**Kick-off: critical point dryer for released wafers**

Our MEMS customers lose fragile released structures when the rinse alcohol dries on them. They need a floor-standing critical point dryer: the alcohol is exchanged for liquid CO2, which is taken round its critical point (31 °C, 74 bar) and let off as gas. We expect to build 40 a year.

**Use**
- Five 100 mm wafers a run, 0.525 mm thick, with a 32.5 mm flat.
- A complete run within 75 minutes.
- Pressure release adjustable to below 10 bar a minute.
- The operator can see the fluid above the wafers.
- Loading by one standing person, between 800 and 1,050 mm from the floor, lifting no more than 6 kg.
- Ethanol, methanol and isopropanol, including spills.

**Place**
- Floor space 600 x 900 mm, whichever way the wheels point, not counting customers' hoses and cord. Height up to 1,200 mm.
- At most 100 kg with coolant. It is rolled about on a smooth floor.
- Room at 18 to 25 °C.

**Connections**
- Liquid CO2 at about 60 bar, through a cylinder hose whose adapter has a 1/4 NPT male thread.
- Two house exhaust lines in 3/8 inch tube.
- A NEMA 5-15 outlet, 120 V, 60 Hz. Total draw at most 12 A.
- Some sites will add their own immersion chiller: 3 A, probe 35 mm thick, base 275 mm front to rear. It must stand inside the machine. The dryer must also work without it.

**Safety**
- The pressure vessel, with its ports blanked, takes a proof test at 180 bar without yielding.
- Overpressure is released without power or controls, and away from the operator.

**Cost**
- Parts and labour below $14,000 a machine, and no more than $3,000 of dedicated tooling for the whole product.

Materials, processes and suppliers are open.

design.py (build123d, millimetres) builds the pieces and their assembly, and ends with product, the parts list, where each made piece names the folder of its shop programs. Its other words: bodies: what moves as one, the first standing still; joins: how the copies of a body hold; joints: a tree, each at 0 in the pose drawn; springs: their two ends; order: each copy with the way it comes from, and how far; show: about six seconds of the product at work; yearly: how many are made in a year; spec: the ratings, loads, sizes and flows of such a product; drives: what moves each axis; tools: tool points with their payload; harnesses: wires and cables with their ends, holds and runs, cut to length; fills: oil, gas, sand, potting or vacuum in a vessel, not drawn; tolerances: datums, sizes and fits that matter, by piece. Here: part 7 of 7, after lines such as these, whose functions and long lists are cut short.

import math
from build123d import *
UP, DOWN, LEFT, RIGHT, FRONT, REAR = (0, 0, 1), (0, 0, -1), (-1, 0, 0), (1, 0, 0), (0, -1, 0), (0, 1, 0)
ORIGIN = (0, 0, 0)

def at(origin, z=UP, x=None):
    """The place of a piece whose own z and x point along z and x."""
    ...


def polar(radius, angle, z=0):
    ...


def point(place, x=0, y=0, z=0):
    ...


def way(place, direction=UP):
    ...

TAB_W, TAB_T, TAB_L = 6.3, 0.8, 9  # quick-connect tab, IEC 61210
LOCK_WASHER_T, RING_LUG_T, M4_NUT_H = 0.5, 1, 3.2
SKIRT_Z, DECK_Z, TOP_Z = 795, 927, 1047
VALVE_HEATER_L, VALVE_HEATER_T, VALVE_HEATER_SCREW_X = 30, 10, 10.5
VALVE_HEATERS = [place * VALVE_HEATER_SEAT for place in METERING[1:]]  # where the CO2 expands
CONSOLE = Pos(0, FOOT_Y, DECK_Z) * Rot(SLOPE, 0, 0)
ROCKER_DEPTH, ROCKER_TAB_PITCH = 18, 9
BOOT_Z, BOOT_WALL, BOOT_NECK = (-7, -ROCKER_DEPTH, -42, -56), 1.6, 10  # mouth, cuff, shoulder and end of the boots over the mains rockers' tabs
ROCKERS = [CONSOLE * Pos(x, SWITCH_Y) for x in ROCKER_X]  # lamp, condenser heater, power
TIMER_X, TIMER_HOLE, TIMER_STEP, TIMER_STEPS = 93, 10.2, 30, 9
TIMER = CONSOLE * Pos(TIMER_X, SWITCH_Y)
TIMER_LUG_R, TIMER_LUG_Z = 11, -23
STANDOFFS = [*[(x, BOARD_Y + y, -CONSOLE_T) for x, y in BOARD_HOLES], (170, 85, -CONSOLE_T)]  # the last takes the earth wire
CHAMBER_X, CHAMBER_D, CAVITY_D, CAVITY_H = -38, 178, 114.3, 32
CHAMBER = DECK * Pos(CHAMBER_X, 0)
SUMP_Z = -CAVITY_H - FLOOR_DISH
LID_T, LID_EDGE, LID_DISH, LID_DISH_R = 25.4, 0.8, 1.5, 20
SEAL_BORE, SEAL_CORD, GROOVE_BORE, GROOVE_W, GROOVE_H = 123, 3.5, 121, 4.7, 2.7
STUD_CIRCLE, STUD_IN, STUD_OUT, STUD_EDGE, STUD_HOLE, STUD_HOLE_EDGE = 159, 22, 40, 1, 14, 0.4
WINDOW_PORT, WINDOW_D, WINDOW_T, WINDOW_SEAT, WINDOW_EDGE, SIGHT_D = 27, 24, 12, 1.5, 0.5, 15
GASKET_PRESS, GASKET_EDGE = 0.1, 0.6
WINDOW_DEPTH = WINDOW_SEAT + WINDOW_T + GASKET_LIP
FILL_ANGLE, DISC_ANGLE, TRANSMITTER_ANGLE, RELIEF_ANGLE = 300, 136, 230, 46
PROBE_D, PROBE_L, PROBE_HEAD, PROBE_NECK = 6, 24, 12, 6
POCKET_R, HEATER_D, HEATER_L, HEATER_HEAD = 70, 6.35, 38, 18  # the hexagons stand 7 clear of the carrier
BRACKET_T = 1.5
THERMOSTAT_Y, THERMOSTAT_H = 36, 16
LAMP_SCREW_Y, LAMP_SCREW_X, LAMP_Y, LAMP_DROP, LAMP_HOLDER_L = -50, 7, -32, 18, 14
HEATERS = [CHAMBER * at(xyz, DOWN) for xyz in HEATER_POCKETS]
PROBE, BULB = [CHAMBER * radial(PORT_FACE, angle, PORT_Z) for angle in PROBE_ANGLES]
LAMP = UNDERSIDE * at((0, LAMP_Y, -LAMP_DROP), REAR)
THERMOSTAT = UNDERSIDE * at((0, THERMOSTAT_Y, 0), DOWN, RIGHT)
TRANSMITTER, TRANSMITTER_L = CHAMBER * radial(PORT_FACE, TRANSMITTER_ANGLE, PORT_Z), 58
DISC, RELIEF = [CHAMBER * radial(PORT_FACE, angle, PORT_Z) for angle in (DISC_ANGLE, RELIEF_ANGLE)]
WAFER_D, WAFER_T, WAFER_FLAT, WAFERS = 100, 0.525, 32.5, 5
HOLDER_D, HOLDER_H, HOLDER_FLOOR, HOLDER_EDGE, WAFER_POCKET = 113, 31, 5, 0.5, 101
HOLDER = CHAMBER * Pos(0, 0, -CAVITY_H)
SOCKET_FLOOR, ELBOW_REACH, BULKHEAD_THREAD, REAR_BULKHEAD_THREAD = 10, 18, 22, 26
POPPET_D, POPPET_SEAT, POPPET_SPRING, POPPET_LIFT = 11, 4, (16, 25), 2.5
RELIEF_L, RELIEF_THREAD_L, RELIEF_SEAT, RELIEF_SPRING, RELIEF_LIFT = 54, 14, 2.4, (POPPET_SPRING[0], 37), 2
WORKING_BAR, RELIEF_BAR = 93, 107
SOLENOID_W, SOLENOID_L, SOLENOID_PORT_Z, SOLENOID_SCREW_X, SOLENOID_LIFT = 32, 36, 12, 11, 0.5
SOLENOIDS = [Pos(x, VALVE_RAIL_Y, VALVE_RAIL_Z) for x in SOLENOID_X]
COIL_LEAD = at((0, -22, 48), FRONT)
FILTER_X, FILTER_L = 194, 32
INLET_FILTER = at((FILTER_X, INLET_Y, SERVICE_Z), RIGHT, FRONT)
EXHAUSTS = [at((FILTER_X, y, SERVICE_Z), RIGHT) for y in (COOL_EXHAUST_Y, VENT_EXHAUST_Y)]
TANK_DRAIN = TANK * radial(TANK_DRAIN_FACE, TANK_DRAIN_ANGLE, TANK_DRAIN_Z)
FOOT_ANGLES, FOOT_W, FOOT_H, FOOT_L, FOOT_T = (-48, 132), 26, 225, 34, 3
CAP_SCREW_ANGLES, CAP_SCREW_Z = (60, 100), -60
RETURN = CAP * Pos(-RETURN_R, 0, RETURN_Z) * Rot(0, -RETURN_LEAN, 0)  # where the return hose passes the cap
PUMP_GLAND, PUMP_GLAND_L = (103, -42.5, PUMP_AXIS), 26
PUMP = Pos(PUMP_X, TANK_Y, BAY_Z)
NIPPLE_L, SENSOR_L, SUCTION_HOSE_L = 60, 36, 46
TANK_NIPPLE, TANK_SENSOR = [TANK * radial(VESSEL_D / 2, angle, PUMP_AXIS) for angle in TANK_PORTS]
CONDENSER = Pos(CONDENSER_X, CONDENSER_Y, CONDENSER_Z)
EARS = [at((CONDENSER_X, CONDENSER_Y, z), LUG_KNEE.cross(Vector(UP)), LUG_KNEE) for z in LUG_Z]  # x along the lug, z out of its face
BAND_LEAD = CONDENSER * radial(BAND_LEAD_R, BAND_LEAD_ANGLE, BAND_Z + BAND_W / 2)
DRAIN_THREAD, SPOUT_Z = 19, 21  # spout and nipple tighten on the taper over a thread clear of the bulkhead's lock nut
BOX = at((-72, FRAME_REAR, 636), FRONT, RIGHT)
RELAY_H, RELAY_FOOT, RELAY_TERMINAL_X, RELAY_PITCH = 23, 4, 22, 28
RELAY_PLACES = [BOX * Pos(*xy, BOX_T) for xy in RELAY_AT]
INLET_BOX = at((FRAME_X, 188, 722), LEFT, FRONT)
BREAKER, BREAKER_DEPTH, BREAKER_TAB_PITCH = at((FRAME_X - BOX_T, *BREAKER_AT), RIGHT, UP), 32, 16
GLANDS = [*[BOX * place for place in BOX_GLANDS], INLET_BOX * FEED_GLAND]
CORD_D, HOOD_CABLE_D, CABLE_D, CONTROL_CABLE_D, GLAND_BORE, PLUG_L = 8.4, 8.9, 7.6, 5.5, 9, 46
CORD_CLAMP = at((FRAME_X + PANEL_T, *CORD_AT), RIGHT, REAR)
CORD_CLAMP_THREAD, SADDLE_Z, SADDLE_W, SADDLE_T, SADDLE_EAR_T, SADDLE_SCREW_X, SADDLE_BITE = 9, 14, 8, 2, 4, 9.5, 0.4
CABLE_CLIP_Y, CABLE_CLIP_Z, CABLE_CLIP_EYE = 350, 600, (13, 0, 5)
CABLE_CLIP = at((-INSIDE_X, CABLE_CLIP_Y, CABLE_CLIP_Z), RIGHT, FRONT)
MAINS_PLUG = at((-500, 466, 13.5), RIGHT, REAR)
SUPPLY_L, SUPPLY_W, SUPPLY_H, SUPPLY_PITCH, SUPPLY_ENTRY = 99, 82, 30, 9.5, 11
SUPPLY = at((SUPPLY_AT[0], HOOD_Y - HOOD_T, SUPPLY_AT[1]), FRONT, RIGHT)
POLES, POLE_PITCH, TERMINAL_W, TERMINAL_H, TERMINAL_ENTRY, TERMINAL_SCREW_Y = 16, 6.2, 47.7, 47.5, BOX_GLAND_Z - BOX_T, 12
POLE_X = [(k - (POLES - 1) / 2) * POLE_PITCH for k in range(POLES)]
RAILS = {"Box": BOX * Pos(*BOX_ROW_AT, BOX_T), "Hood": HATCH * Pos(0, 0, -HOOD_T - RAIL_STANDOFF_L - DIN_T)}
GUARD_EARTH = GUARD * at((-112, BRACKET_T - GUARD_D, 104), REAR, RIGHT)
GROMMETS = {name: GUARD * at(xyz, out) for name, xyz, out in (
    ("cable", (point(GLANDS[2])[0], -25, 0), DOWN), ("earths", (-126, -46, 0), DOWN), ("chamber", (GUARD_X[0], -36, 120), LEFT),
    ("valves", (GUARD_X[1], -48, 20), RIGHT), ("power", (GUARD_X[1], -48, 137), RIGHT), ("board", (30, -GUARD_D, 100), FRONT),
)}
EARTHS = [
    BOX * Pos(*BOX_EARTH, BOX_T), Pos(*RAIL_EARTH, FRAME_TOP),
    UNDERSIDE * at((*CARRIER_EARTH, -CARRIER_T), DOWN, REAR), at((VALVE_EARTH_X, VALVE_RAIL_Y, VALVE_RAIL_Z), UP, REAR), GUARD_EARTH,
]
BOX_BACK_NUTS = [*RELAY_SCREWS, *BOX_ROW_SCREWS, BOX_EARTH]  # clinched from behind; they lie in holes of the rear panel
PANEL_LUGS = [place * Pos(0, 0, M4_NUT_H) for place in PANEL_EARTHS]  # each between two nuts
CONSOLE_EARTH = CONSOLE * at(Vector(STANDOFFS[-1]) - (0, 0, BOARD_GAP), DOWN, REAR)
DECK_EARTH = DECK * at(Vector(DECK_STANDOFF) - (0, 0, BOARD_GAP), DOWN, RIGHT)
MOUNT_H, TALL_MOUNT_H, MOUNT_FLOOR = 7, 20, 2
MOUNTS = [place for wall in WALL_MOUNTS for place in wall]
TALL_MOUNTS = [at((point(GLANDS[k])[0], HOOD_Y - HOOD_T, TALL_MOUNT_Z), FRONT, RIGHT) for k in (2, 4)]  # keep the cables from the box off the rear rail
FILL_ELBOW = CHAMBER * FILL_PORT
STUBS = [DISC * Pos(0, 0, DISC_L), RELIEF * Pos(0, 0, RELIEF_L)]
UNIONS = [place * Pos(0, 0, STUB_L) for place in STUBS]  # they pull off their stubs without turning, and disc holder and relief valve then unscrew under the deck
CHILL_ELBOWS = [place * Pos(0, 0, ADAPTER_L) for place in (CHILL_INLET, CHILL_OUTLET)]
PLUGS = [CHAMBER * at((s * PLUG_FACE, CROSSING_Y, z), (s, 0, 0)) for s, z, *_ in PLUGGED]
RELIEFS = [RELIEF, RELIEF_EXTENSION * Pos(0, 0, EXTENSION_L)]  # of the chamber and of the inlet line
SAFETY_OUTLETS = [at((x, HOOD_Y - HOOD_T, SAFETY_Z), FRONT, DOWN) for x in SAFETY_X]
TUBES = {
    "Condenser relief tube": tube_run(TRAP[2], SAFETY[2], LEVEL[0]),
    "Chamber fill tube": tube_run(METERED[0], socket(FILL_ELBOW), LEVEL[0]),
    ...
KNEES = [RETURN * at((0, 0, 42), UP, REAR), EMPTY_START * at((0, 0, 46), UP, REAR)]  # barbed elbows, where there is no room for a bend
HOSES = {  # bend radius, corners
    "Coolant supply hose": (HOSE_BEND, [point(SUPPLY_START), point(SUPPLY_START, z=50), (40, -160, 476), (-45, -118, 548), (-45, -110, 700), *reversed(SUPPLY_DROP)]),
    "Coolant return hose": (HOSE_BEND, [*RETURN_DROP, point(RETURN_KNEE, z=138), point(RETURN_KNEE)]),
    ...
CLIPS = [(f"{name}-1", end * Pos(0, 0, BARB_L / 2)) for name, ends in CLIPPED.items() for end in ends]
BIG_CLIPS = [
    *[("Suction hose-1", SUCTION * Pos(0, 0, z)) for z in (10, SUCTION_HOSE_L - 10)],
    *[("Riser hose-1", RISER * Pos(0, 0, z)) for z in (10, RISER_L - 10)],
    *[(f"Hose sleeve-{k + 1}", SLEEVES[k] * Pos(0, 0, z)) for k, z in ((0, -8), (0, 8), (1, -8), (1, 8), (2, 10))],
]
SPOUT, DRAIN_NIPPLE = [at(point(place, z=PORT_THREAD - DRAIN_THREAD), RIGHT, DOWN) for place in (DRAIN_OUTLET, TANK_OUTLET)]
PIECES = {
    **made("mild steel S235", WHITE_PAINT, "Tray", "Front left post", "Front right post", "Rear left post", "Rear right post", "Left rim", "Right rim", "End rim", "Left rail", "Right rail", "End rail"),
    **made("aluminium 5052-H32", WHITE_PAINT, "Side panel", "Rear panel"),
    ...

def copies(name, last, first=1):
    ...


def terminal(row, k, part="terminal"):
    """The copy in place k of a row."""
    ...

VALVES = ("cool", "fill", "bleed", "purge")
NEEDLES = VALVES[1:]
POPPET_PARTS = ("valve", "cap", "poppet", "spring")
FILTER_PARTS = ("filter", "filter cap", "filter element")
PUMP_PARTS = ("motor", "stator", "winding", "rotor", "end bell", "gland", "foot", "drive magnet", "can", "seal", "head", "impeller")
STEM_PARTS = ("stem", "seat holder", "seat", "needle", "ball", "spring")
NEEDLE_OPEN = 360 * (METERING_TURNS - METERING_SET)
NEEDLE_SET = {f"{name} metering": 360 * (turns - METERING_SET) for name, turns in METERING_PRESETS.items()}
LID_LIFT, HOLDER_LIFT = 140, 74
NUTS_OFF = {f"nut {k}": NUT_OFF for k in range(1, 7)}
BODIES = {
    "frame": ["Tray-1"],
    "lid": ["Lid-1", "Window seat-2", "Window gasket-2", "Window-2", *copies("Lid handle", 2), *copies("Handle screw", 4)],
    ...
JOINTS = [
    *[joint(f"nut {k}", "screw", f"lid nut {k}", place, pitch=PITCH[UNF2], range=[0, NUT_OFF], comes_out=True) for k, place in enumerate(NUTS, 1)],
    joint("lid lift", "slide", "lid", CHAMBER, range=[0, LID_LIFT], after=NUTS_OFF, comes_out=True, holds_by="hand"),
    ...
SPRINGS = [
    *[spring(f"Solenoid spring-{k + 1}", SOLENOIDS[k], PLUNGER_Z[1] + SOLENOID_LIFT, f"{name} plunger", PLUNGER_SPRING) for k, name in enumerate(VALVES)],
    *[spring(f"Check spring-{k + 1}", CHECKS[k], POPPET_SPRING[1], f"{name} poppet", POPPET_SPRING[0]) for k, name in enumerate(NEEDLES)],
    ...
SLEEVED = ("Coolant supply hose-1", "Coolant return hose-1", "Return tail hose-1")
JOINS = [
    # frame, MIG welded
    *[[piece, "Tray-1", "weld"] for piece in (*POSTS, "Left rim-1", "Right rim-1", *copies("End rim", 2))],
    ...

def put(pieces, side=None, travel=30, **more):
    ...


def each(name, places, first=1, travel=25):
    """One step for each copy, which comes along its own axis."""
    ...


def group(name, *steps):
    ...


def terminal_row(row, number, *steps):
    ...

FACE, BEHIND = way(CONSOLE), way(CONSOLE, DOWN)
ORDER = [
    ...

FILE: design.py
    put(copies("Hood screw", 4), DOWN, 50),
    put("Relief extension-1", REAR, 70),
    put([f"Relief {part}-2" for part in (*POPPET_PARTS, "adjuster")], REAR),
    group("inlet", put([f"Inlet {part}-1" for part in FILTER_PARTS]), put("Inlet bulkhead-1", LEFT), put("Inlet adapter-1", RIGHT)),
    put("@inlet", RIGHT, 50),
    put("Inlet bulkhead nut-1", path=[[-15, 0, 0], [0, 0, 140]]),
    put("Tube elbow-12", path=[[-9, 0, 0], [0, 0, 140]]),
    put(copies("Exhaust connector", 2), RIGHT, 40),
    group(
        "chamber",
        put("Chamber-1"),
        put(copies("Stud", 6), UP),
        put("Window seat-1", UP, 60),
        put("Window gasket-1", UP, 60),
        put("Window-1", UP, 60),
        *each("Port plug", PLUGS),
        put([*copies("Hose barb", 2), "Cool restrictor-1", "Pipe adapter-1"], REAR, 40),
        *each("Tube elbow", [FILL_ELBOW, *CHILL_ELBOWS]),
        put("Pressure transmitter-1", polar(1, TRANSMITTER_ANGLE)),
        put(["Disc union-1", "Disc ring-1", "Bursting disc-1", "Disc holder-1"], way(DISC)),
        put([f"Relief {part}-1" for part in (*POPPET_PARTS, "adjuster")], way(RELIEF)),
        *each("Tube stub", STUBS),
        *each("Union elbow", UNIONS),
        put("Temperature probe-1", way(PROBE)),
        put(["Carrier-1", "Lamp bracket-1"], DOWN),
        put([*copies("Carrier screw", 4), *copies("Lamp screw", 2), "Earth washer-3"], DOWN),
        put(copies("Pillar", 4), UP, 80),
        put([*copies("Carrier screw", 8, 5), "Bonding screw-3"], DOWN),
        put("Lamp holder-1", FRONT, 22),
        put("Lamp holder nut-1", REAR, 22),
        put("Lamp-1", REAR, 16),
        put([*copies("Tube connector", 2), *copies("Cartridge heater", len(HEATERS)), "Safety thermostat-1"], DOWN, 70)),
    group(
        "deck",
        put("Deck plate-1"),
        *[put(piece, DOWN) for piece in (f"Board standoff-{len(STANDOFFS) + 1}", "Deck earth washer-1", "Deck earth screw-1")],
        *[put([f"Metering {part}-{k}" for part in ("valve", "bonnet", "packing", "packing washer", *STEM_PARTS)], DOWN, 50) for k in (1, 2, 3)],
        put(copies("Metering panel nut", 3), UP, 50),
        put(copies("Metering barrel", 3), UP, 50),
        *[put([f"Metering knob-{k}", f"Metering knob cap-{k}"], UP) for k in (1, 2, 3)],
        put(copies("Knob screw", 3), path=[[0, 12, 0], [0, 0, 15]]),
        *[put([f"Check {part}-{k}" for part in POPPET_PARTS], LEFT) for k in (1, 2)],
        put("Gauge tee-1", LEFT),
        put(["Tube elbow-4", "Large elbow-1", "Large connector-6"], LEFT),
        *[put(copies(name, 2), path=[[0, 20, 0], [0, 0, -50]]) for name in ("Valve heater", "Valve heater screw")],
        put("Deck seal-1", DOWN, 60),
        put("@chamber", DOWN, 60),
        put(copies("Pillar screw", 4), UP),
        put("Chamber lagging-1", in_place="wound")),
    put("@deck", UP, 130),
    put(copies("Deck screw", 4), UP),
    put("Thermometer bulb-1", path=[[36 * v for v in way(BULB)], [20, 22, 0], [0, 0, -190]]),
    put("Purge exhaust tube-1", path=[[-16, 0, 0], [0, 0, -190]]),
    *[put(f"{name}-1", path=[[0, 0, -25], [0, -4, 0], [0, 0, -160]]) for name in ("Relief tube", "Disc tube")],
    *[put(f"{name}-1", DOWN, 190) for name in TUBES if name not in ("Condenser relief tube", "Purge exhaust tube", "Relief tube", "Disc tube", "Sump tube")],
    group("board", put("Control board-1"), *[put([f"Key switch-{k}", f"Key cap-{k}"], FACE) for k in range(1, 7)]),
    group(
        "console",
        put("Console plate-1"),
        put(copies("Board standoff", len(STANDOFFS)), BEHIND),
        put(copies("Bezel gasket", 2), FACE),
        put(["Pressure gauge-1", "Pressure dial-1", "Pressure pointer-1", "Pressure gauge glass-1"], FACE, 60),
        put(["Thermometer-1", "Thermometer dial-1", "Thermometer pointer-1", "Thermometer glass-1"], FACE, 60),
        put(copies("Gauge clamp", 2), BEHIND, 60),
        put(copies("Gauge screw", 4), BEHIND),
        put(["Timer switch-1", "Timer shaft-1"], BEHIND),
        put("Timer nut-1", FACE),
        put(["Timer knob-1", "Timer knob cap-1"], FACE),
        *[put([f"Rocker switch-{k}", f"Rocker-{k}"], FACE) for k in (1, 2, 3)],
        put(copies("Rocker boot", 2), BEHIND),  # threaded onto the looms, and pushed home once their spades are on
        put("@board", BEHIND, 50),
        put("Console earth washer-1", BEHIND, 50),
        put([*copies("Board screw", 6), "Console earth screw-1"], BEHIND, 50),
        put(["Key cover-1", *copies("Rocker cover", 3)], FACE)),
    put("@console", FACE, 70),
    put(copies("Console screw", 4), FACE),
    put("Thermometer capillary-1", in_place="threaded"),
    group(
        "condenser",
        put("Condenser top-1"),
        put(copies("Half coupling", 4), UP),
        put("Condenser baffle-1", DOWN),
        put("Condenser shell-1", DOWN, 150),
        put("Condenser bottom-1", DOWN),
        put("Half coupling-5", DOWN),
        put(copies("Condenser ear", 2), way(EARS[0], RIGHT)),
        *[put(copies(name, 2), way(EARS[0])) for name in ("Condenser lug", "Ear washer", "Ear screw")],
        put("Condenser heater-1", DOWN, 80),
        put("Hose elbow-1", UP),
        put([f"Condenser relief {part}-1" for part in POPPET_PARTS], UP, 45),
        put(copies("Large connector", 3), UP, 45),
        put("Large connector-4", DOWN),
        put("Sump tube-1", DOWN)),
    put("@condenser", path=[[0, 0, -60], [-120, 0, 0], [0, -200, 0]]),
    put(copies("Lug screw", 4), RIGHT),
    put("Condenser jacket-1", in_place="wound"),
    put("Jacket tie-1", in_place="tied"),
    group(
        "tank",
        put("Tank floor-1"),
        put("Tank vessel-1", UP),
        put("Tank lagging-1", UP, 530),
        put("Tank shell-1", UP, 540),
        put("Tank nipple-1", RIGHT, 45),
        put("Tank sensor-1", REAR, 60),
        *[put(piece, way(TANK_DRAIN)) for piece in ("Hose barb-3", "Tank stub hose-1", "Hose knee-2")],
        *[step for k, angle in enumerate(FOOT_ANGLES) for step in (put(f"Tank foot-{k + 1}", polar(1, angle)), put(copies("Tank screw", 4 * k + 4, 4 * k + 1), polar(1, angle)))],
        put("Cap rear-1", REAR, 100),
        *[put(f"Cap screw-{k}", polar(1, angle)) for k, angle in enumerate(CAP_SCREW_ANGLES, 1)],
        put("Cap front-1", FRONT, 100),
        put(["Hinge fixed leaf-1", "Hinge moving leaf-1"], RIGHT),
        put(copies("Hinge screw", 4), RIGHT),
        put("Latch keeper-1", LEFT),
        put(copies("Keeper screw", 2), LEFT),
        put(["Latch base-1", "Latch lever-1"], LEFT),
        put(copies("Latch screw", 2), LEFT)),
    put([*[f"Pump {part}-1" for part in PUMP_PARTS], *copies("Pump outer race", 2), *copies("Pump inner race", 2), *copies("Pump bolt", 4)], path=[[0, 0, 30], [200, 0, 0]]),
    *[put(copies(name, 4), path=[[0, 0, 40], [-360, 0, 0]]) for name in ("Pump washer", "Pump screw")],
    put("Suction hose-1", LEFT),
    put("Riser hose-1", UP),
    put("Hose reducer-1", UP),
    put("@tank", path=[[-19, 0, 0], [0, 0, 30], [0, 200, 0], [-260, 0, 0]]),
    put(copies("Foot screw", 2), path=[[0, 0, 40], [0, -80, 0]]),
    put(copies("Foot screw", 4, 3), path=[[0, 0, 40], [-80, 0, 0]]),
    put("Tank stay-1", path=[[0, 30, 0], [-50, 0, 0]]),
    put([*copies("Stay tank screw", 2), *copies("Stay post screw", 2)], LEFT, 40),
    put("Drip roof-1", path=[[-10, 0, 0], [0, 0, -60]]),
    put(copies("Roof screw", 2), path=[[-120, 0, 0], [0, 0, -80], [150, 0, 0]]),
    group("drain valve", put(["Drain valve-1", "Drain valve ball-1"]), put("Hose elbow-2", DOWN), put("Large connector-5", LEFT)),
    group("inlet box", put("Inlet box-1"), put(copies("Inlet cover nut", 4), RIGHT, 20), put("Cable gland-7", DOWN), put("Gland nut-7", UP, 20)),
    group(
        "side",
        put("Side panel-1"),
        put("Valve plate-1", LEFT),
        put("@drain valve", LEFT),
        put("@inlet box", LEFT),
        put(["Drain bulkhead-1", "Circuit breaker-1"], LEFT),
        put(["Drain valve nut-1", "Bulkhead nut-6", "Breaker nut-1", *copies("Earth screw", 2)], RIGHT),
        put("Drain spout-1", RIGHT),
        put(["Cord clamp-1", "Cord saddle-1", *copies("Saddle screw", 2)], RIGHT),
        put(copies("Earth washer", 7, 6), LEFT),
        put(["Gland nut-8", *copies("Earth nut", 2)], LEFT),
        put(copies("Earth nut", 4, 3), LEFT),
        put("Drain lever-1", RIGHT)),
    put("@side", RIGHT, 80),
    put(copies("Side panel screw", 4), RIGHT),
    put("Return tail hose-1", in_place="threaded"),
    put("Hose knee-1", way(KNEES[0])),
    put([f"{name}-1" for name in HOSES if name != "Return tail hose"], in_place="threaded"),
    *[put(f"Hose sleeve-{k}", along=held) for k, held in enumerate(SLEEVED, 1)],  # the sleeves are slid on before the hoses go onto their barbs
    put([*copies("Hose clip", len(CLIPS)), *copies("Large hose clip", len(BIG_CLIPS))], in_place="opened"),
    put("Pump lagging-1", in_place="wound"),
    put(copies("Lagging tie", 2), in_place="tied"),
    terminal_row("Box", 1),
    group(
        "rear",
        put("Electrical box-1"),
        put(copies("Box nut", 4), FRONT, 20),
        put([*copies("Cover nut", 4), *copies("Box back nut", len(BOX_BACK_NUTS))], REAR, 20),
        put(copies("Cable gland", 5), UP),
        put([*copies("Gland nut", 5), "Cable gland-6"], DOWN, 20),
        put(["Gland nut-6", "Gland insert-1"], UP, 20),
        put(copies("Solid state relay", 2), RIGHT, 70),
        put("@box terminals", FRONT, 70),
        put("Earth washer-1", FRONT, 70),
        put([*copies("Relay screw", 4), *copies("DIN rail screw", 2), "Bonding screw-1"], FRONT, 60),
        put("Rear panel-1", REAR),
        put([*copies("Box screw", 4), *copies("Chiller latch nut", 2)], REAR),
        put(["Latch base-2", "Latch lever-2"], FRONT),
        put(copies("Chiller latch screw", 2), FRONT)),
    put("@rear", REAR, 80),
    put(copies("Rear panel screw", 6), REAR),
    put("Mains plug-1", UP),
    put("Box cover-1", FRONT, 70),
    put(copies("Cover screw", 4), FRONT),
    put("Inlet cover-1", LEFT, 100),
    put(copies("Inlet cover screw", 4), LEFT),
    put("Hood hatch-1", REAR),
    put(copies("Hatch screw", 4), REAR),
    put("Deck bead-1", UP),
    put("Console bead-1", FACE),
    put("Lid seal-1", UP, 50),
    group(
        "load",
        put("Wafer holder-1"),
        put("Holder handle-1", in_place="opened"),
        *[put(f"{name}-{k}", UP, 35) for k in range(1, WAFERS + 1) for name in ("Spacer ring", "Wafer")],
        put(f"Spacer ring-{WAFERS + 1}", UP),
        put("Holder cover-1", UP)),
    put("@load", UP, 80),
    group(
        "lid",
        put("Lid-1"),
        put("Window seat-2", DOWN),
        put("Window gasket-2", DOWN),
        put("Window-2", DOWN),
        put(copies("Lid handle", 2), UP),
        put(copies("Handle screw", 4), UP)),
    put("@lid", UP, 50),
    put(copies("Lid nut", 6), UP),
]


# Wiring
#
# 120 V 60 Hz. With a chiller, all loads together take 10.8 A; the sequence draws 9.8 A at most, 75 % of the breaker's rating.
# The cord (L_IN) meets the 13 A breaker first; feed, box, hood cable (L) and power rocker give the switched line LS.
# LS feeds the power supply, the valve heaters 2 x 40 W, the middle rocker and both solid state relays; once bridged, also the lead (CH) of the chiller, which keeps the tank cold by its own thermostat.
# Middle rocker (LC): condenser heater 250 W, which has its own thermostat and fuse.
# Upper relay (LP): pump 90 W, which runs in cool, fill and purge if the tank is colder than the chamber, and never with the heaters. Lower relay (LH): safety thermostat (LT) and chamber heaters 4 x 100 W.
# 24 V 2.2 A: control board, which drives the solenoids 4 x 8 W and both relays; the left rocker switches the lamp 5 W.
# While it heats, the board opens the bleed solenoid whenever the transmitter reads over 93 bar, and so lets the swelling liquid out.

RELAYS = ("pump", "heat")
TIMER_TAPS = ("GND", *[f"TAP{k}" for k in range(1, TIMER_STEPS - 1)], "+5V")
HEADERS = {  # the control board's connectors: reference, and nets from pin 1
    "supply": ("J1", ("24V_IN", "GND")),
    **{name: (f"J{k}", ("+24V", name.upper())) for k, name in enumerate(VALVES, 2)},
    "relays": ("J6", ("+24V", "HEAT", "+24V", "PUMP")),
    "lamp": ("J7", ("+24V", "LAMP")),
    "tank": ("J8", ("TANK", "GND")),
    "chamber": ("J9", ("CHAMBER", "GND", "+24V", "PRESSURE", "LAMP", "GND")),
    "timer": ("J10", (*TIMER_TAPS, "TIMER")),
}
BELOW = -1
LIVE, SWITCHED, NEUTRAL, EARTH = [f"1.5 mm2 {colour}" for colour in ("black", "red", "white", "green-yellow")]
MAINS_AMPS = 9.8
HOOD_CORES = (("N", "white", 4.7), ("LH", "red", 3.4), ("LC", "orange", 2.1), ("LS", "brown", 6.4), ("L", "black", MAINS_AMPS), ("PE", "green-yellow", 0))
CHILLER_END = (-134, 268, 426)  # the cores stay dead and capped until a chiller is fitted
CHILLER_TAILS = (("CH", "black", 3, (38, -18, -22)), ("N", "white", 3, (-20, 10, -45)), ("PE", "green-yellow", 0, (-4, -14, -58)))
CONDUIT_D = 14
HEATER_NAMES = ("right", "rear", "left", "front")
COLOUR_CODE = ("black", "brown", "red", "orange", "yellow", "green", "blue", "violet", "grey", "white")


def row_end(copy, by, place, pitch, out=UP, row=RIGHT):
    """Wires side by side, their middle at this place."""
    return {"on": copy, "by": by, "at": point(place), "out": way(place, out), "row": way(place, row), "pitch": pitch}


def poles(row, first, count, side=1):
    """Ferrules in neighbouring poles of a terminal row, from above or below."""
    middle = (POLE_X[first - 1] + POLE_X[first + count - 2]) / 2
    y = side * way(RAILS[row], REAR)[2]
    return row_end(terminal(row, first - 1 + count // 2), "ferrule", RAILS[row] * Pos(middle, y * TERMINAL_W / 2, TERMINAL_ENTRY), POLE_PITCH, (0, y, 0))


def supply_poles(middle):
    return row_end("Power supply-1", "ferrule", SUPPLY * Pos(-SUPPLY_L / 2, middle * SUPPLY_PITCH, SUPPLY_ENTRY), SUPPLY_PITCH, LEFT, REAR)


def relay(k, x, y=0):
    """A relay's load (x = -1) or control terminals: both, or only the lower (y = -1) or upper."""
    return row_end(f"Solid state relay-{k}", "ferrule", RELAY_PLACES[k - 1] * Pos(x * RELAY_TERMINAL_X, y * RELAY_PITCH / 2, RELAY_H), RELAY_PITCH, row=REAR)

def rocker(k, y=0):
    """Tabs 1 and 2 are switched; 3 is the lamp's return."""
    return row_end(f"Rocker switch-{k}", "spade 6.3", ROCKERS[k - 1] * Pos(0, y, -ROCKER_DEPTH - TAB_L), ROCKER_TAB_PITCH, DOWN, REAR)


def breaker_tab(side):
    return row_end("Circuit breaker-1", "spade 6.3", BREAKER * Pos(side * BREAKER_TAB_PITCH / 2, 0, -BREAKER_DEPTH - TAB_L), BREAKER_TAB_PITCH, DOWN)


def ring(copy, place, size=4):
    return {"on": copy, "by": f"ring M{size}", "at": point(place, z=LOCK_WASHER_T), "out": way(place, RIGHT), "row": way(place)}


def lead(copy, place, z=0, by="lead"):
    return {"on": copy, "by": by, "at": point(place, z=z), "out": way(place)}


def header(name):
    """Only the four solenoids share a kind of plug, and their pins are alike."""
    return {"board": "Control board-1", "ref": HEADERS[name][0], **({"keyed": "by labels"} if name in VALVES else {})}


def gland(k):
    return {"by": f"Cable gland-{k}", "at": point(GLANDS[k - 1], z=6.5), "along": way(GLANDS[k - 1])}


def jacket_end(k, depth=17):
    """Where a cable is stripped, this far inside its gland."""
    return {"by": "strip", "at": point(GLANDS[k - 1], z=-depth), "along": way(GLANDS[k - 1], DOWN)}


def ties(bundle, *mounts):
    return {f"t{k}": {"tie": f"Tie mount-{k}", "at": point(MOUNTS[k - 1], z=MOUNT_H + bundle / 2), "along": way(MOUNTS[k - 1], REAR)} for k in mounts}


def tall_tie(k, d):
    return {"tie": f"Tall tie mount-{k}", "at": point(TALL_MOUNTS[k - 1], z=TALL_MOUNT_H + d / 2), "along": UP}


def through(grommet):
    """Points that lead a run out of the guard."""
    return [point(GROMMETS[grommet], z=z) for z in (-8, 6)]


def sleeved(*via):
    return {"via": list(via), "cover": "sleeve"}


def pair(name, end, amps, first=1, colours=("red", "black"), plug="board"):
    """Two wires from neighbouring pins of one of the board's connectors."""
    return [[HEADERS[name][1][first + k - 1], f"{plug}.{first + k}", f"{end}.{k + 1}", f"AWG22 {colour}", amps] for k, colour in enumerate(colours)]


def mains_cable(kind, d, start, end, live, pins, amps):
    cores = zip((live, "N", "PE"), pins, "123", ("black", "white", "green-yellow"), (amps, amps, 0))
    return {"kind": kind, "d": d, "from": start, "to": end, "cores": [list(core) for core in cores]}


def harness(name, ends, runs, after="Mains plug-1", **more):
    return {"name": name, "after": after, "ends": ends, "runs": runs, **more}


def link(name, wire, start, end, length, *corners):
    """One wire (net, kind, amps), bent by hand."""
    net, *kind = wire
    return harness(name, {"a": start, "b": end}, [{"via": ["a", length, *corners, "b"], "dressed": True}], wires=[[net, "a.1", "b.1", *kind]])


HARNESSES = [
    harness(
        "Mains cord",
        ends={
            "plug": lead("Mains plug-1", MAINS_PLUG, PLUG_L, "mould"), "cord": {"by": "strip", "at": point(CORD_CLAMP, z=-17), "along": LEFT}, "feed": jacket_end(7), "box": poles("Box", 13, 3),
            "line": breaker_tab(1), "load": breaker_tab(-1), "neutral": {"by": "splice", "at": point(INLET_BOX, -34, 22, 64), "along": UP},
            "cord earth": ring("Earth screw-1", PANEL_LUGS[0]), "feed earth": ring("Earth screw-2", PANEL_LUGS[1]),
        },
        holds={"clamp": {"by": "Cord clamp-1", "at": point(CORD_CLAMP, z=SADDLE_Z / 2), "along": RIGHT}, "inlet": gland(7), "top": gland(4)},
        runs=[
            ["cord", 24, "clamp", 1345, (262, 208, 715), (250, 290, 620), (204, 382, 545), (105, 440, 270), (10, 490, 45), (-130, 525, 5), (-300, 492, 5), "plug"],
            sleeved("cord", 75, "line"), sleeved("cord", 70, "neutral"), ["cord", 135, (160, 186, 725), (162, 158, 704), (184, 138, 702), "cord earth"],  # the earth is the last to come taut
            ["feed", 90, "load"], ["feed", 60, "neutral"], ["feed", 100, (166, 228, 740), (185, 222, 734), "feed earth"],
            ["box", 45, "top", 760, (-76, 305, 755), (-78, 274, 715), (-84, 272, 660), (-100, 272, 575), (-60, 270, 522), (31, 260, 498), (110, 245, 530), (155, 225, 600), "inlet", 23.5, "feed"],
        ],
        cables=[mains_cable("3x1.5 cable", CORD_D, "cord", "plug", "L_IN", "123", MAINS_AMPS), mains_cable("3x1.5 cable", CORD_D, "box", "feed", "L", "123", MAINS_AMPS)],
        wires=[
            [net, f"{cable}.{k}", f"{end}.1", f"1.5 mm2 {colour}", amps] for cable, live, tab in (("cord", "L_IN", "line"), ("feed", "L", "load"))
            for k, (net, end, colour, amps) in enumerate(((live, tab, "black", MAINS_AMPS), ("N", "neutral", "white", MAINS_AMPS), ("PE", f"{cable} earth", "green-yellow", 0)), 1)
        ]),
    harness(
        "Bay",
        ends={"pump poles": poles("Box", 1, 3), "heater poles": poles("Box", 4, 3), "pump": lead("Pump gland-1", PUMP * at(PUMP_GLAND, FRONT), PUMP_GLAND_L), "heater": lead("Condenser heater-1", BAND_LEAD)},
        holds={
            "g1": gland(1), "g2": gland(2), "post": {"by": "Cable clip-1", "at": point(CABLE_CLIP, *CABLE_CLIP_EYE), "along": UP},
            "meet": {"at": (-135, 245, 542), "along": (0.3, -0.6, -0.75)}, "part": {"at": (-115, 0, 477), "along": (0.2, -0.8, -0.55)},
            "riser": {"by": "tape", "on": "Pump lagging-1", "at": (85, -229.5, 256), "along": (0.9, -0.35, -0.1)},
        },
        runs=[
            ["pump poles", 45, "g1", 310, (-165, 305, 750), (-182, 278, 705), (-172, 268, 648), "meet"],
            ["heater poles", 45, "g2", 420, (-120, 308, 752), (-106, 282, 700), (-114, 292, 580), (-160, 320, 535), "post", 220, (-196, 305, 655), (-160, 268, 620), "meet"],
            {"via": ["meet", 275, (-122, 165, 494), (-121, 70, 484), "part"], "cover": "ties"},
            ["part", 560, (-102, -15, 400), (-85, 20, 308), (-55, -2, 246), (-12, -50, 240), (0, -125, 245), (35, -195, 255), "riser", 190, (116, -285, 240), (140, -332, 205), (166, -334, 190), "pump"],
            ["part", 520, (-75, -48, 466), (20, -105, 478), (98, -165, 486), (150, -178, 480), (182, -160, 515), (175, -142, 570), "heater"],
        ],
        cables=[
            mains_cable("3x1.5 cable", CABLE_D, "pump poles", "pump", "LP", "123", 1),
            mains_cable("3x1.5 cable", CABLE_D, "heater poles", "heater", "LC", "321", 2.1),
        ]),
    harness(
        "Chiller lead",
        ends={"box": poles("Box", 14, 3, BELOW), "chiller": {"by": "strip", "at": CHILLER_END, "along": DOWN}, **{net: {"by": "splice", "at": point(Pos(CHILLER_END), *tail), "along": tail} for net, _, _, tail in CHILLER_TAILS}},
        holds={"bottom": gland(6)},
        runs=[["box", 33, "bottom", 225, (-68, 312, 510), (-95, 280, 508), (-126, 268, 495), "chiller"], ["chiller", 64, "PE"], *[{"via": ["chiller", 52, net], "cover": f"{colour} sleeve"} for net, colour, *_ in CHILLER_TAILS[:2]]],
        cables=[mains_cable("3x1.5 cable", CABLE_D, "box", "chiller", "CH", "312", 3)],
        wires=[[net, f"chiller.{k}", f"{net}.1", f"1.5 mm2 {colour}", amps] for k, (net, colour, amps, _) in enumerate(CHILLER_TAILS, 1)]),
    harness(
        "Hood cable",
        ends={
            "box": poles("Box", 7, 5), "box earth": poles("Box", 12, 1), "strip": jacket_end(3, 12),
            "guard": {"by": "strip", "at": point(GROMMETS["cable"], z=-6), "along": UP}, "hood": poles("Hood", 3, 5, BELOW), "hood earth": poles("Hood", 8, 1, BELOW),
        },
        holds={"top": gland(3), "wall": tall_tie(1, HOOD_CABLE_D)},
        runs=[["box", 28, "strip"], ["box earth", 37, "strip"], ["strip", 18.5, "top", 142, "wall", 43.5, "guard"], ["guard", 29, "hood"], ["guard", 37, "hood earth"]],
        cables=[{"kind": "6x1.5 cable", "d": HOOD_CABLE_D, "from": "strip", "to": "guard", "cores": [[net, str(k), str(k), colour, amps] for k, (net, colour, amps) in enumerate(HOOD_CORES, 1)]}],
        wires=[
            [net, f"{cable}.{k}", f"{row} earth.1" if net == "PE" else f"{row}.{k}", f"1.5 mm2 {colour}", amps]
            for cable, row in (("strip", "box"), ("guard", "hood")) for k, (net, colour, amps) in enumerate(HOOD_CORES, 1)
        ]),
    harness(
        "Relay feed",
        ends={"pole": poles("Box", 10, 1, BELOW), "heat": relay(2, -1, 1), "pump": relay(1, -1, -1)},
        runs=[
            {"via": ["pole", 104, point(BOX, -18, -46, 44), point(BOX, 28, -40, 47), "heat"], "dressed": True},
            {"via": ["heat", 36, point(BOX, 42, 0, 44), "pump"], "dressed": True},
        ],
        wires=[["LS", "pole.1", "heat.1", LIVE, 4.4], ["LS", "heat.1", "pump.1", LIVE, 1]]),
    link("Pump link", ("LP", SWITCHED, 1), relay(1, -1, 1), poles("Box", 1, 1, BELOW), 276, *[point(BOX, *xyz) for xyz in ((26, 44, 44), (20, 46, 14), (-96, 40, 14), (-96, -48, 24), (-81, -50, 34))]),
    link("Heater link", ("LH", SWITCHED, 3.4), relay(2, -1, -1), poles("Box", 8, 1, BELOW), 105, point(BOX, 26, -50, 47), point(BOX, -28, -51, 45)),
    link("Box earth", ("PE", EARTH), poles("Box", 12, 1, BELOW), ring("Bonding screw-1", EARTHS[0]), 58, point(BOX, -16, -50, 22)),
    link("Frame earth", ("PE", EARTH), poles("Hood", 1, 1, BELOW), ring("Bonding screw-2", EARTHS[1]), 136, *[point(GROMMETS["earths"], 0, 2, z) for z in (-10, 10)], (-140, 305, 835)),
    link("Valve rail earth", ("PE", EARTH), poles("Hood", 9, 1, BELOW), ring("Bonding screw-4", EARTHS[3]), 144, (-85, 312, 902), *[point(GROMMETS["earths"], 0, -2, z) for z in (-14, 12)]),
    link("Guard earth", ("PE", EARTH), poles("Hood", 9, 1), ring("Bonding screw-5", GUARD_EARTH), 56, (-78, 312, 990)),
    harness(
        "Power loom",
        ends={"line": poles("Hood", 7, 2), "switched": poles("Hood", 10, 2), "rocker": rocker(3), "console": ring("Console earth screw-1", CONSOLE_EARTH, 3)},
        holds={**ties(CONDUIT_D, 7, 8, 9), "upper": {"at": (165, 140, 915), "along": (-0.35, -0.85, -0.35)}},
        runs=[
            sleeved("line", 110, "t7"), sleeved("switched", 95, "t7"), sleeved("t7", 148, *through("power"), "t8"),
            {"via": ["t8", 127, "t9", 108, "upper"], "cover": "conduit 10"},
            sleeved("upper", 100, point(ROCKERS[2], z=BOOT_Z[2] - 6), "rocker"), ["upper", 115, "console"],
        ],
        wires=[["L", "line.1", "rocker.1", LIVE, MAINS_AMPS], ["LS", "rocker.2", "switched.1", LIVE, MAINS_AMPS], ["N", "switched.2", "rocker.3", NEUTRAL, 0.002], ["PE", "line.2", "console.1", EARTH]]),
    harness(
        "Heater loom",
        ends={
            "poles": poles("Hood", 1, 6), "rocker": rocker(2), "carrier": ring("Bonding screw-3", EARTHS[2]), "thermostat": lead("Safety thermostat-1", THERMOSTAT, THERMOSTAT_H),
            **{name: lead(f"Cartridge heater-{k + 1}", HEATERS[k], HEATER_HEAD) for k, name in enumerate(HEATER_NAMES)},
            "live": {"by": "splice", "at": (-188, 70, 930), "along": UP}, "neutral": {"by": "splice", "at": (-188, 115, 940), "along": UP},  # high up and far from the cold chamber, where nothing drips
        },
        holds={**ties(CONDUIT_D, 1, 2, 3, 4), "console": {"at": (-188, 95, 895), "along": (0, -1, -0.12)}, "outer": {"at": (-140, -175, 803), "along": (0.9, 0, -0.4)}, "inner": {"at": (-80, -170, 792), "along": RIGHT}},
        runs=[
            sleeved("poles", 135, *through("chamber"), "t1"),
            {"via": ["t1", 158, "t2", 56, "console", 67, "t3", 101, "t4", 188, (-184, -130, 876), (-174, -178, 848), (-162, -182, 818), "outer", 63, "inner"], "cover": "conduit 10"},
            sleeved("console", 110, point(ROCKERS[1], z=BOOT_Z[2] - 6), "rocker"), sleeved("console", 47, "live"), sleeved("console", 52, "neutral"),
            ["outer", 54, "carrier"], sleeved("outer", 51, "left"), sleeved("inner", 70, "thermostat"),
            sleeved("inner", 145, (0, -185, 792), "right"), sleeved("inner", 110, (-38, -135, 788), "rear"), sleeved("inner", 145, (-40, -225, 790), "front"),
        ],
        wires=[
            ["PE", "poles.1", "carrier.1", EARTH], ["LH", "poles.4", "thermostat.1", "AWG16 PTFE red", 3.4],
            ["LT", "thermostat.2", "live.1", "AWG16 PTFE red", 3.4], ["N", "poles.3", "neutral.1", NEUTRAL, 3.4],
            *[[net, f"{splice}.1", f"{name}.{pin}", f"AWG16 PTFE {colour}", 0.85] for name in HEATER_NAMES for pin, net, splice, colour in ((1, "LT", "live", "red"), (2, "N", "neutral", "white"))],
            ["LS", "poles.6", "rocker.1", LIVE, 2.1], ["LC", "rocker.2", "poles.5", SWITCHED, 2.1], ["N", "poles.2", "rocker.3", NEUTRAL, 0.002],
        ]),
    harness(
        "Supply feed",
        ends={"poles": poles("Hood", 12, 3), "supply": supply_poles(-1)},
        runs=[sleeved("poles", 130, "supply")],
        wires=[["LS", "poles.1", "supply.1", LIVE, 0.6], ["N", "poles.2", "supply.2", NEUTRAL, 0.6], ["PE", "poles.3", "supply.3", EARTH]],
        after="Standoff screw-1"),
    harness(
        "Valve heaters",
        ends={
            "bleed poles": poles("Hood", 10, 2, BELOW), "purge poles": poles("Hood", 14, 3, BELOW),
            "earths": {"by": "splice", "at": (172, -10, 880), "along": (-0.7, 0.5, -0.5)}, "deck": ring("Deck earth screw-1", DECK_EARTH, 3),
            **{name: lead(f"Valve heater-{k + 1}", VALVE_HEATERS[k] * at((VALVE_HEATER_L / 2, 0, VALVE_HEATER_T / 2), RIGHT)) for k, name in enumerate(NEEDLES[1:])},
        },
        holds={**ties(8, 11, 12, 13), "meet": {"at": (15, 315, 897), "along": (0.98, -0.2, 0)}},
        runs=[
            sleeved("bleed poles", 100, "meet"), sleeved("purge poles", 70, "meet"), sleeved("meet", 205, *through("valves"), "t11", 162, "t12", 152, "t13"),
            sleeved("t13", 160, "bleed"), sleeved("t13", 53, "purge"), ["t13", 125, "deck"], ["t13", 57, "earths"],
        ],
        wires=[
            *[[net, f"{name} poles.{skip + k}", f"{name}.{k}", f"AWG16 PTFE {colour}", 0.33] for skip, name in enumerate(NEEDLES[1:]) for k, net, colour in ((1, "LS", "black"), (2, "N", "white"))],
            *[["PE", "earths.1", end, "AWG16 PTFE green-yellow"] for end in ("purge poles.1", "deck.1", "bleed.3", "purge.3")],
        ]),
    harness(
        "Board supply",
        ends={"board": {**header("supply"), "after": "Mains plug-1"}, "supply": supply_poles(1.5)},
        runs=[{"via": ["supply", 260, *through("board"), "board"], "cover": "twisted"}],
        wires=[["24V_IN", "board.1", "supply.2", "AWG20 red", 1.7], ["GND", "board.2", "supply.1", "AWG20 black", 1.7]],
        after="Standoff screw-1"),
    harness(
        "Relay control",
        ends={"board": header("relays"), "strip": jacket_end(5), "pump": relay(1, 1), "heat": relay(2, 1)},
        holds={"wall": tall_tie(2, CONTROL_CABLE_D), "top": {**gland(5), "by": "Gland insert-1"}},
        runs=[["board", 300, (28, 200, 945), (22, 262, 882), (10, 305, 872), "wall", 142, "top", 23.5, "strip"], ["strip", 36, "pump"], ["strip", 85, "heat"]],
        cables=[{"kind": "4x0.25 cable", "d": CONTROL_CABLE_D, "from": "board", "to": "strip", "cores": [[net, str(k), str(k), COLOUR_CODE[k], 0.012] for k, net in enumerate(HEADERS["relays"][1], 1)]}],
        wires=[[net, f"strip.{k}", end, f"0.25 mm2 {COLOUR_CODE[k]}", 0.012] for k, (net, end) in enumerate(zip(HEADERS["relays"][1], ("heat.1", "heat.2", "pump.1", "pump.2")), 1)]),
    *[harness(
        f"{name.capitalize()} solenoid",
        ends={"board": header(name), "coil": lead(f"Solenoid coil-{k + 1}", SOLENOIDS[k] * COIL_LEAD)},
        runs=[{"via": ["board", 190, "coil"], "cover": "twisted"}],  # with slack to lift the console
        wires=pair(name, "coil", 0.33),
    ) for k, name in enumerate(VALVES)],
    harness(
        "Chamber loom",
        ends={
            "board": header("chamber"), "probe": lead("Temperature probe-1", PROBE, PROBE_HEAD), "transmitter": lead("Pressure transmitter-1", TRANSMITTER, TRANSMITTER_L),
            "lamp": lead("Lamp holder-1", LAMP * at(ORIGIN, DOWN), BRACKET_T + LAMP_HOLDER_L), "tank": header("tank"), "sensor": lead("Tank sensor-1", TANK_SENSOR, SENSOR_L),
        },
        holds={
            **ties(6, 5, 6, 10), "plugs": {"at": (-48, 20, 885), "along": (-0.5, -0.85, 0.1)},
            "corner": {"at": (-180, -290, 852), "along": (0.6, -0.8, 0)}, "front": {"at": (-85, -280, 822), "along": (0.9, 0.4, 0)},
        },
        runs=[
            {"via": ["board", 95, "plugs", 93, "t10", 150, "t5", 132, "t6", 65, "corner", 110, "front"], "cover": "grey sleeve"},
            ["corner", 95, "transmitter"], ["front", 105, "probe"], ["front", 75, "lamp"],
            {"via": ["tank", 90, "plugs"], "cover": "twisted"},
            {"via": ["t10", 1050, (-146, -5, 860), (-120, 21, 702), (-124, -32, 572), (-132, -22, 490), (-125, 68, 275), (-122, 48, 165), (-135, -30, 150), (-103, -72, 165), "sensor"], "cover": "twisted"},
        ],
        wires=[
            *pair("chamber", "probe", 0.002, 1, ("red", "white")), *pair("chamber", "transmitter", 0.02, 3, ("brown", "blue")), *pair("chamber", "lamp", 0.21, 5, ("yellow", "black")),
            *pair("tank", "sensor", 0.002, 1, ("red", "white"), "tank"),
        ]),
    harness(
        "Lamp switch",
        ends={"board": header("lamp"), "rocker": rocker(1, -ROCKER_TAB_PITCH / 2)},
        runs=[{"via": ["board", 135, point(CONSOLE, -105, 35, -60), "rocker"], "cover": "twisted"}],
        wires=pair("lamp", "rocker", 0.21),
        after="Board screw-1"),
    harness(
        "Purge timer",
        ends={"board": header("timer"), "lugs": {**lead("Timer switch-1", TIMER * at(ORIGIN, DOWN), -TIMER_LUG_Z, "solder"), "pins": {str(k + 1): point(TIMER, *polar(TIMER_LUG_R, 360 * k / (TIMER_STEPS + 1), TIMER_LUG_Z)) for k in range(TIMER_STEPS + 1)}}},
        runs=[{"via": ["board", 70, "lugs"], "cover": "ties"}],
        wires=[[net, f"board.{k + 1}", f"lugs.{k + 1}", f"AWG26 {COLOUR_CODE[k]}", 0.001] for k, net in enumerate(HEADERS["timer"][1])],
        after="Board screw-1"),
]


# Flows

INLET, CAVITY = point(INLET_FILTER, z=FILTER_L + 38), point(CHAMBER, z=-1)
COOL_OUT, VENT_OUT = [point(place, z=24) for place in EXHAUSTS]
RELIEF_OUT, CONDENSER_OUT = [point(place, z=2 - REAR_BULKHEAD_THREAD) for place in SAFETY_OUTLETS[1:]]


def flow(start, end, valve, bar):
    metered = {f"{valve} metering": NEEDLE_OPEN, f"{valve} check": POPPET_LIFT} if valve in NEEDLES else {}
    return {"of": "CO2", "bar": bar, "in": start, "out": end, "open": {f"{valve} valve": SOLENOID_LIFT, **metered}, "shut": {f"{valve} valve": 0}}


FLOWS = [
    flow(INLET, COOL_OUT, "cool", 60),
    flow(INLET, CAVITY, "fill", 60),
    flow(CAVITY, VENT_OUT, "purge", 60),
    flow(CAVITY, VENT_OUT, "bleed", WORKING_BAR),
    {"of": "CO2", "bar": RELIEF_BAR, "in": CAVITY, "out": RELIEF_OUT, "open": {"relief": RELIEF_LIFT}, "shut": {"relief": 0}},
    {"of": "CO2", "bar": RELIEF_BAR, "in": INLET, "out": point(RELIEFS[1], z=RELIEF_L - 2), "open": {"inlet relief": RELIEF_LIFT}, "shut": {"inlet relief": 0}},
    {"of": "CO2", "bar": 1, "in": point(CONDENSER, z=10), "out": CONDENSER_OUT, "open": {"condenser relief": POPPET_LIFT}, "shut": {"condenser relief": 0}},
    {"of": "isopropanol", "bar": 0, "in": point(CONDENSER, z=10), "out": point(SPOUT, 22, 0, SPOUT_Z), "open": {"drain": 90}, "shut": {"drain": 0}, "bore": 3},
    {"of": "glycol and water", "bar": 0.3, "in": point(TANK_NIPPLE, z=-6), "out": point(RETURN), "bore": 4},
]


# Tolerances of the faces that seal

def seal_land(z):
    return polar((GROOVE_BORE + GROOVE_W) / 2, 0, z)


def window_seat(z):
    return {"at": polar(WINDOW_PORT / 2, 0, z), "size": "H7", "ra": 0.8}


RIM_POINT = polar(STUD_CIRCLE / 2, 0)
TOLERANCES = {
    "Chamber": {
        "general": "ISO 2768-mK", "datums": [RIM_POINT, polar(CAVITY_D / 2, 0, -CAVITY_H / 2)],
        "features": [{"at": seal_land(-GROOVE_H), "place": 0.05, "ra": 0.8}, window_seat(SUMP_Z - WINDOW_DEPTH / 2)]},
    "Lid": {
        "general": "ISO 2768-mK", "datums": [RIM_POINT, polar(CHAMBER_D / 2, 0, LID_T / 2)],
        "features": [{"at": seal_land(0), "place": 0.1, "ra": 0.8}, window_seat(LID_DISH + WINDOW_DEPTH / 2)]},
    "Window gasket": {  # with these, its wall is squeezed by 0.07 to 0.13
        "general": "ISO 2768-fH", "datums": [polar(WINDOW_D / 2 + WINDOW_EDGE, 0, WINDOW_SEAT)],
        "features": [{"at": polar(d / 2, 0, WINDOW_DEPTH / 2), "size": "js8", "ra": 1.6} for d in (WINDOW_PORT + GASKET_PRESS, WINDOW_D - GASKET_PRESS)]},
    "Window": {
        "general": "ISO 2768-fH", "datums": [(0, 0, WINDOW_SEAT)],
        "features": [{"at": polar(WINDOW_D / 2, 0, WINDOW_DEPTH / 2), "size": "js7", "ra": 0.8}]},
}

product = {
    "name": "critical point dryer",
    "yearly": 40,
    "pieces": PIECES,
    "bodies": BODIES,
    "joins": JOINS,
    "joints": JOINTS,
    "springs": SPRINGS,
    "drives": [
        {"joint": "pump", "by": ["Pump stator-1", "Pump rotor-1"], "rated": 0.06, "peak": 0.1, "speed": 18000, "brake": False},
        *[{"joint": f"{name} valve", "by": [f"Solenoid valve-{k}", f"Solenoid plunger-{k}"], "rated": 20, "peak": 32, "speed": 50, "brake": False} for k, name in enumerate(VALVES, 1)],
    ],
    "tools": [{"on": "Wafer holder-1", "at": point(HOLDER, z=HOLDER_FLOOR), "payload_kg": 0.05}],
    "fills": [{"in": "Tank vessel-1", "of": "water with glycol", "litres": 3}],
    "tolerances": TOLERANCES,
    "order": ORDER,
    "harnesses": HARNESSES,
    "show": [
        {"move": NUTS_OFF, "seconds": 0.7},
        {"move": {"lid lift": LID_LIFT}, "seconds": 0.7},
        {"move": {"bail swing": 90}, "seconds": 0.3},
        {"move": {"holder lift": HOLDER_LIFT}, "seconds": 0.5},
        {"move": {"holder lift": 0}, "seconds": 0.4},
        {"move": {"bail swing": 0}, "seconds": 0.2},
        {"move": {"lid lift": 0}, "seconds": 0.5},
        {"move": dict.fromkeys(NUTS_OFF, 0), "seconds": 0.5},
        {"move": {"power switch": 20, "lamp switch": 20, "condenser switch": 20, "purge timer": 60, **NEEDLE_SET}, "light": True, "seconds": 0.5},
        {"move": {"cool key": 1}, "seconds": 0.1},
        {"move": {"cool key": 0, "cool valve": SOLENOID_LIFT, "pump": 1440, "temperature": -50}, "seconds": 0.7},
        {"move": {"cool valve": 0, "fill valve": SOLENOID_LIFT, "fill check": POPPET_LIFT, "pressure": 120}, "seconds": 0.6},
        {"move": {"purge valve": SOLENOID_LIFT, "purge check": POPPET_LIFT}, "seconds": 0.4},
        {"move": {"fill valve": 0, "fill check": 0, "purge valve": 0, "purge check": 0, "temperature": 45, "pressure": 182}, "seconds": 0.6},
        {"move": {"bleed valve": SOLENOID_LIFT, "bleed check": POPPET_LIFT, "pressure": 0, "drain": 90}, "seconds": 0.8},
    ],
    "spec": {
        "grams": 73000,
        "size": [None, None, TOP_Z],
        "volts": 120,
        "watts": 900,
        "bar": WORKING_BAR,
        "wafer": 100,
        "range_c": [-10, 50],
        "rpm": 3000,
        "meets": ["liquid CO2", "isopropanol", "ethanol", "methanol"],
        "wetted": ["Chamber-1", "Lid-1", "Lid seal-1", "Wafer holder-1", "Holder handle-1", "Holder cover-1", *copies("Window", 2), *copies("Window gasket", 2), *[f"{name}-1" for name in TUBES]],
        "mates": [["Wafer holder-1", "wafer pocket 100", point(HOLDER, z=HOLDER_FLOOR), UP]],
        "hot": {
            **dict.fromkeys(copies("Cartridge heater", len(HEATERS)), 110),  # deep in their pockets, while the cavity's wall reaches 47
            "Condenser heater-1": 50, **dict.fromkeys(copies("Valve heater", 2), 40),  # where they limit themselves
        },
        "flows": FLOWS,
        "loads": [{"in": "Chamber-1", "bar": RELIEF_BAR}],  # where the relief valve opens
    },
}
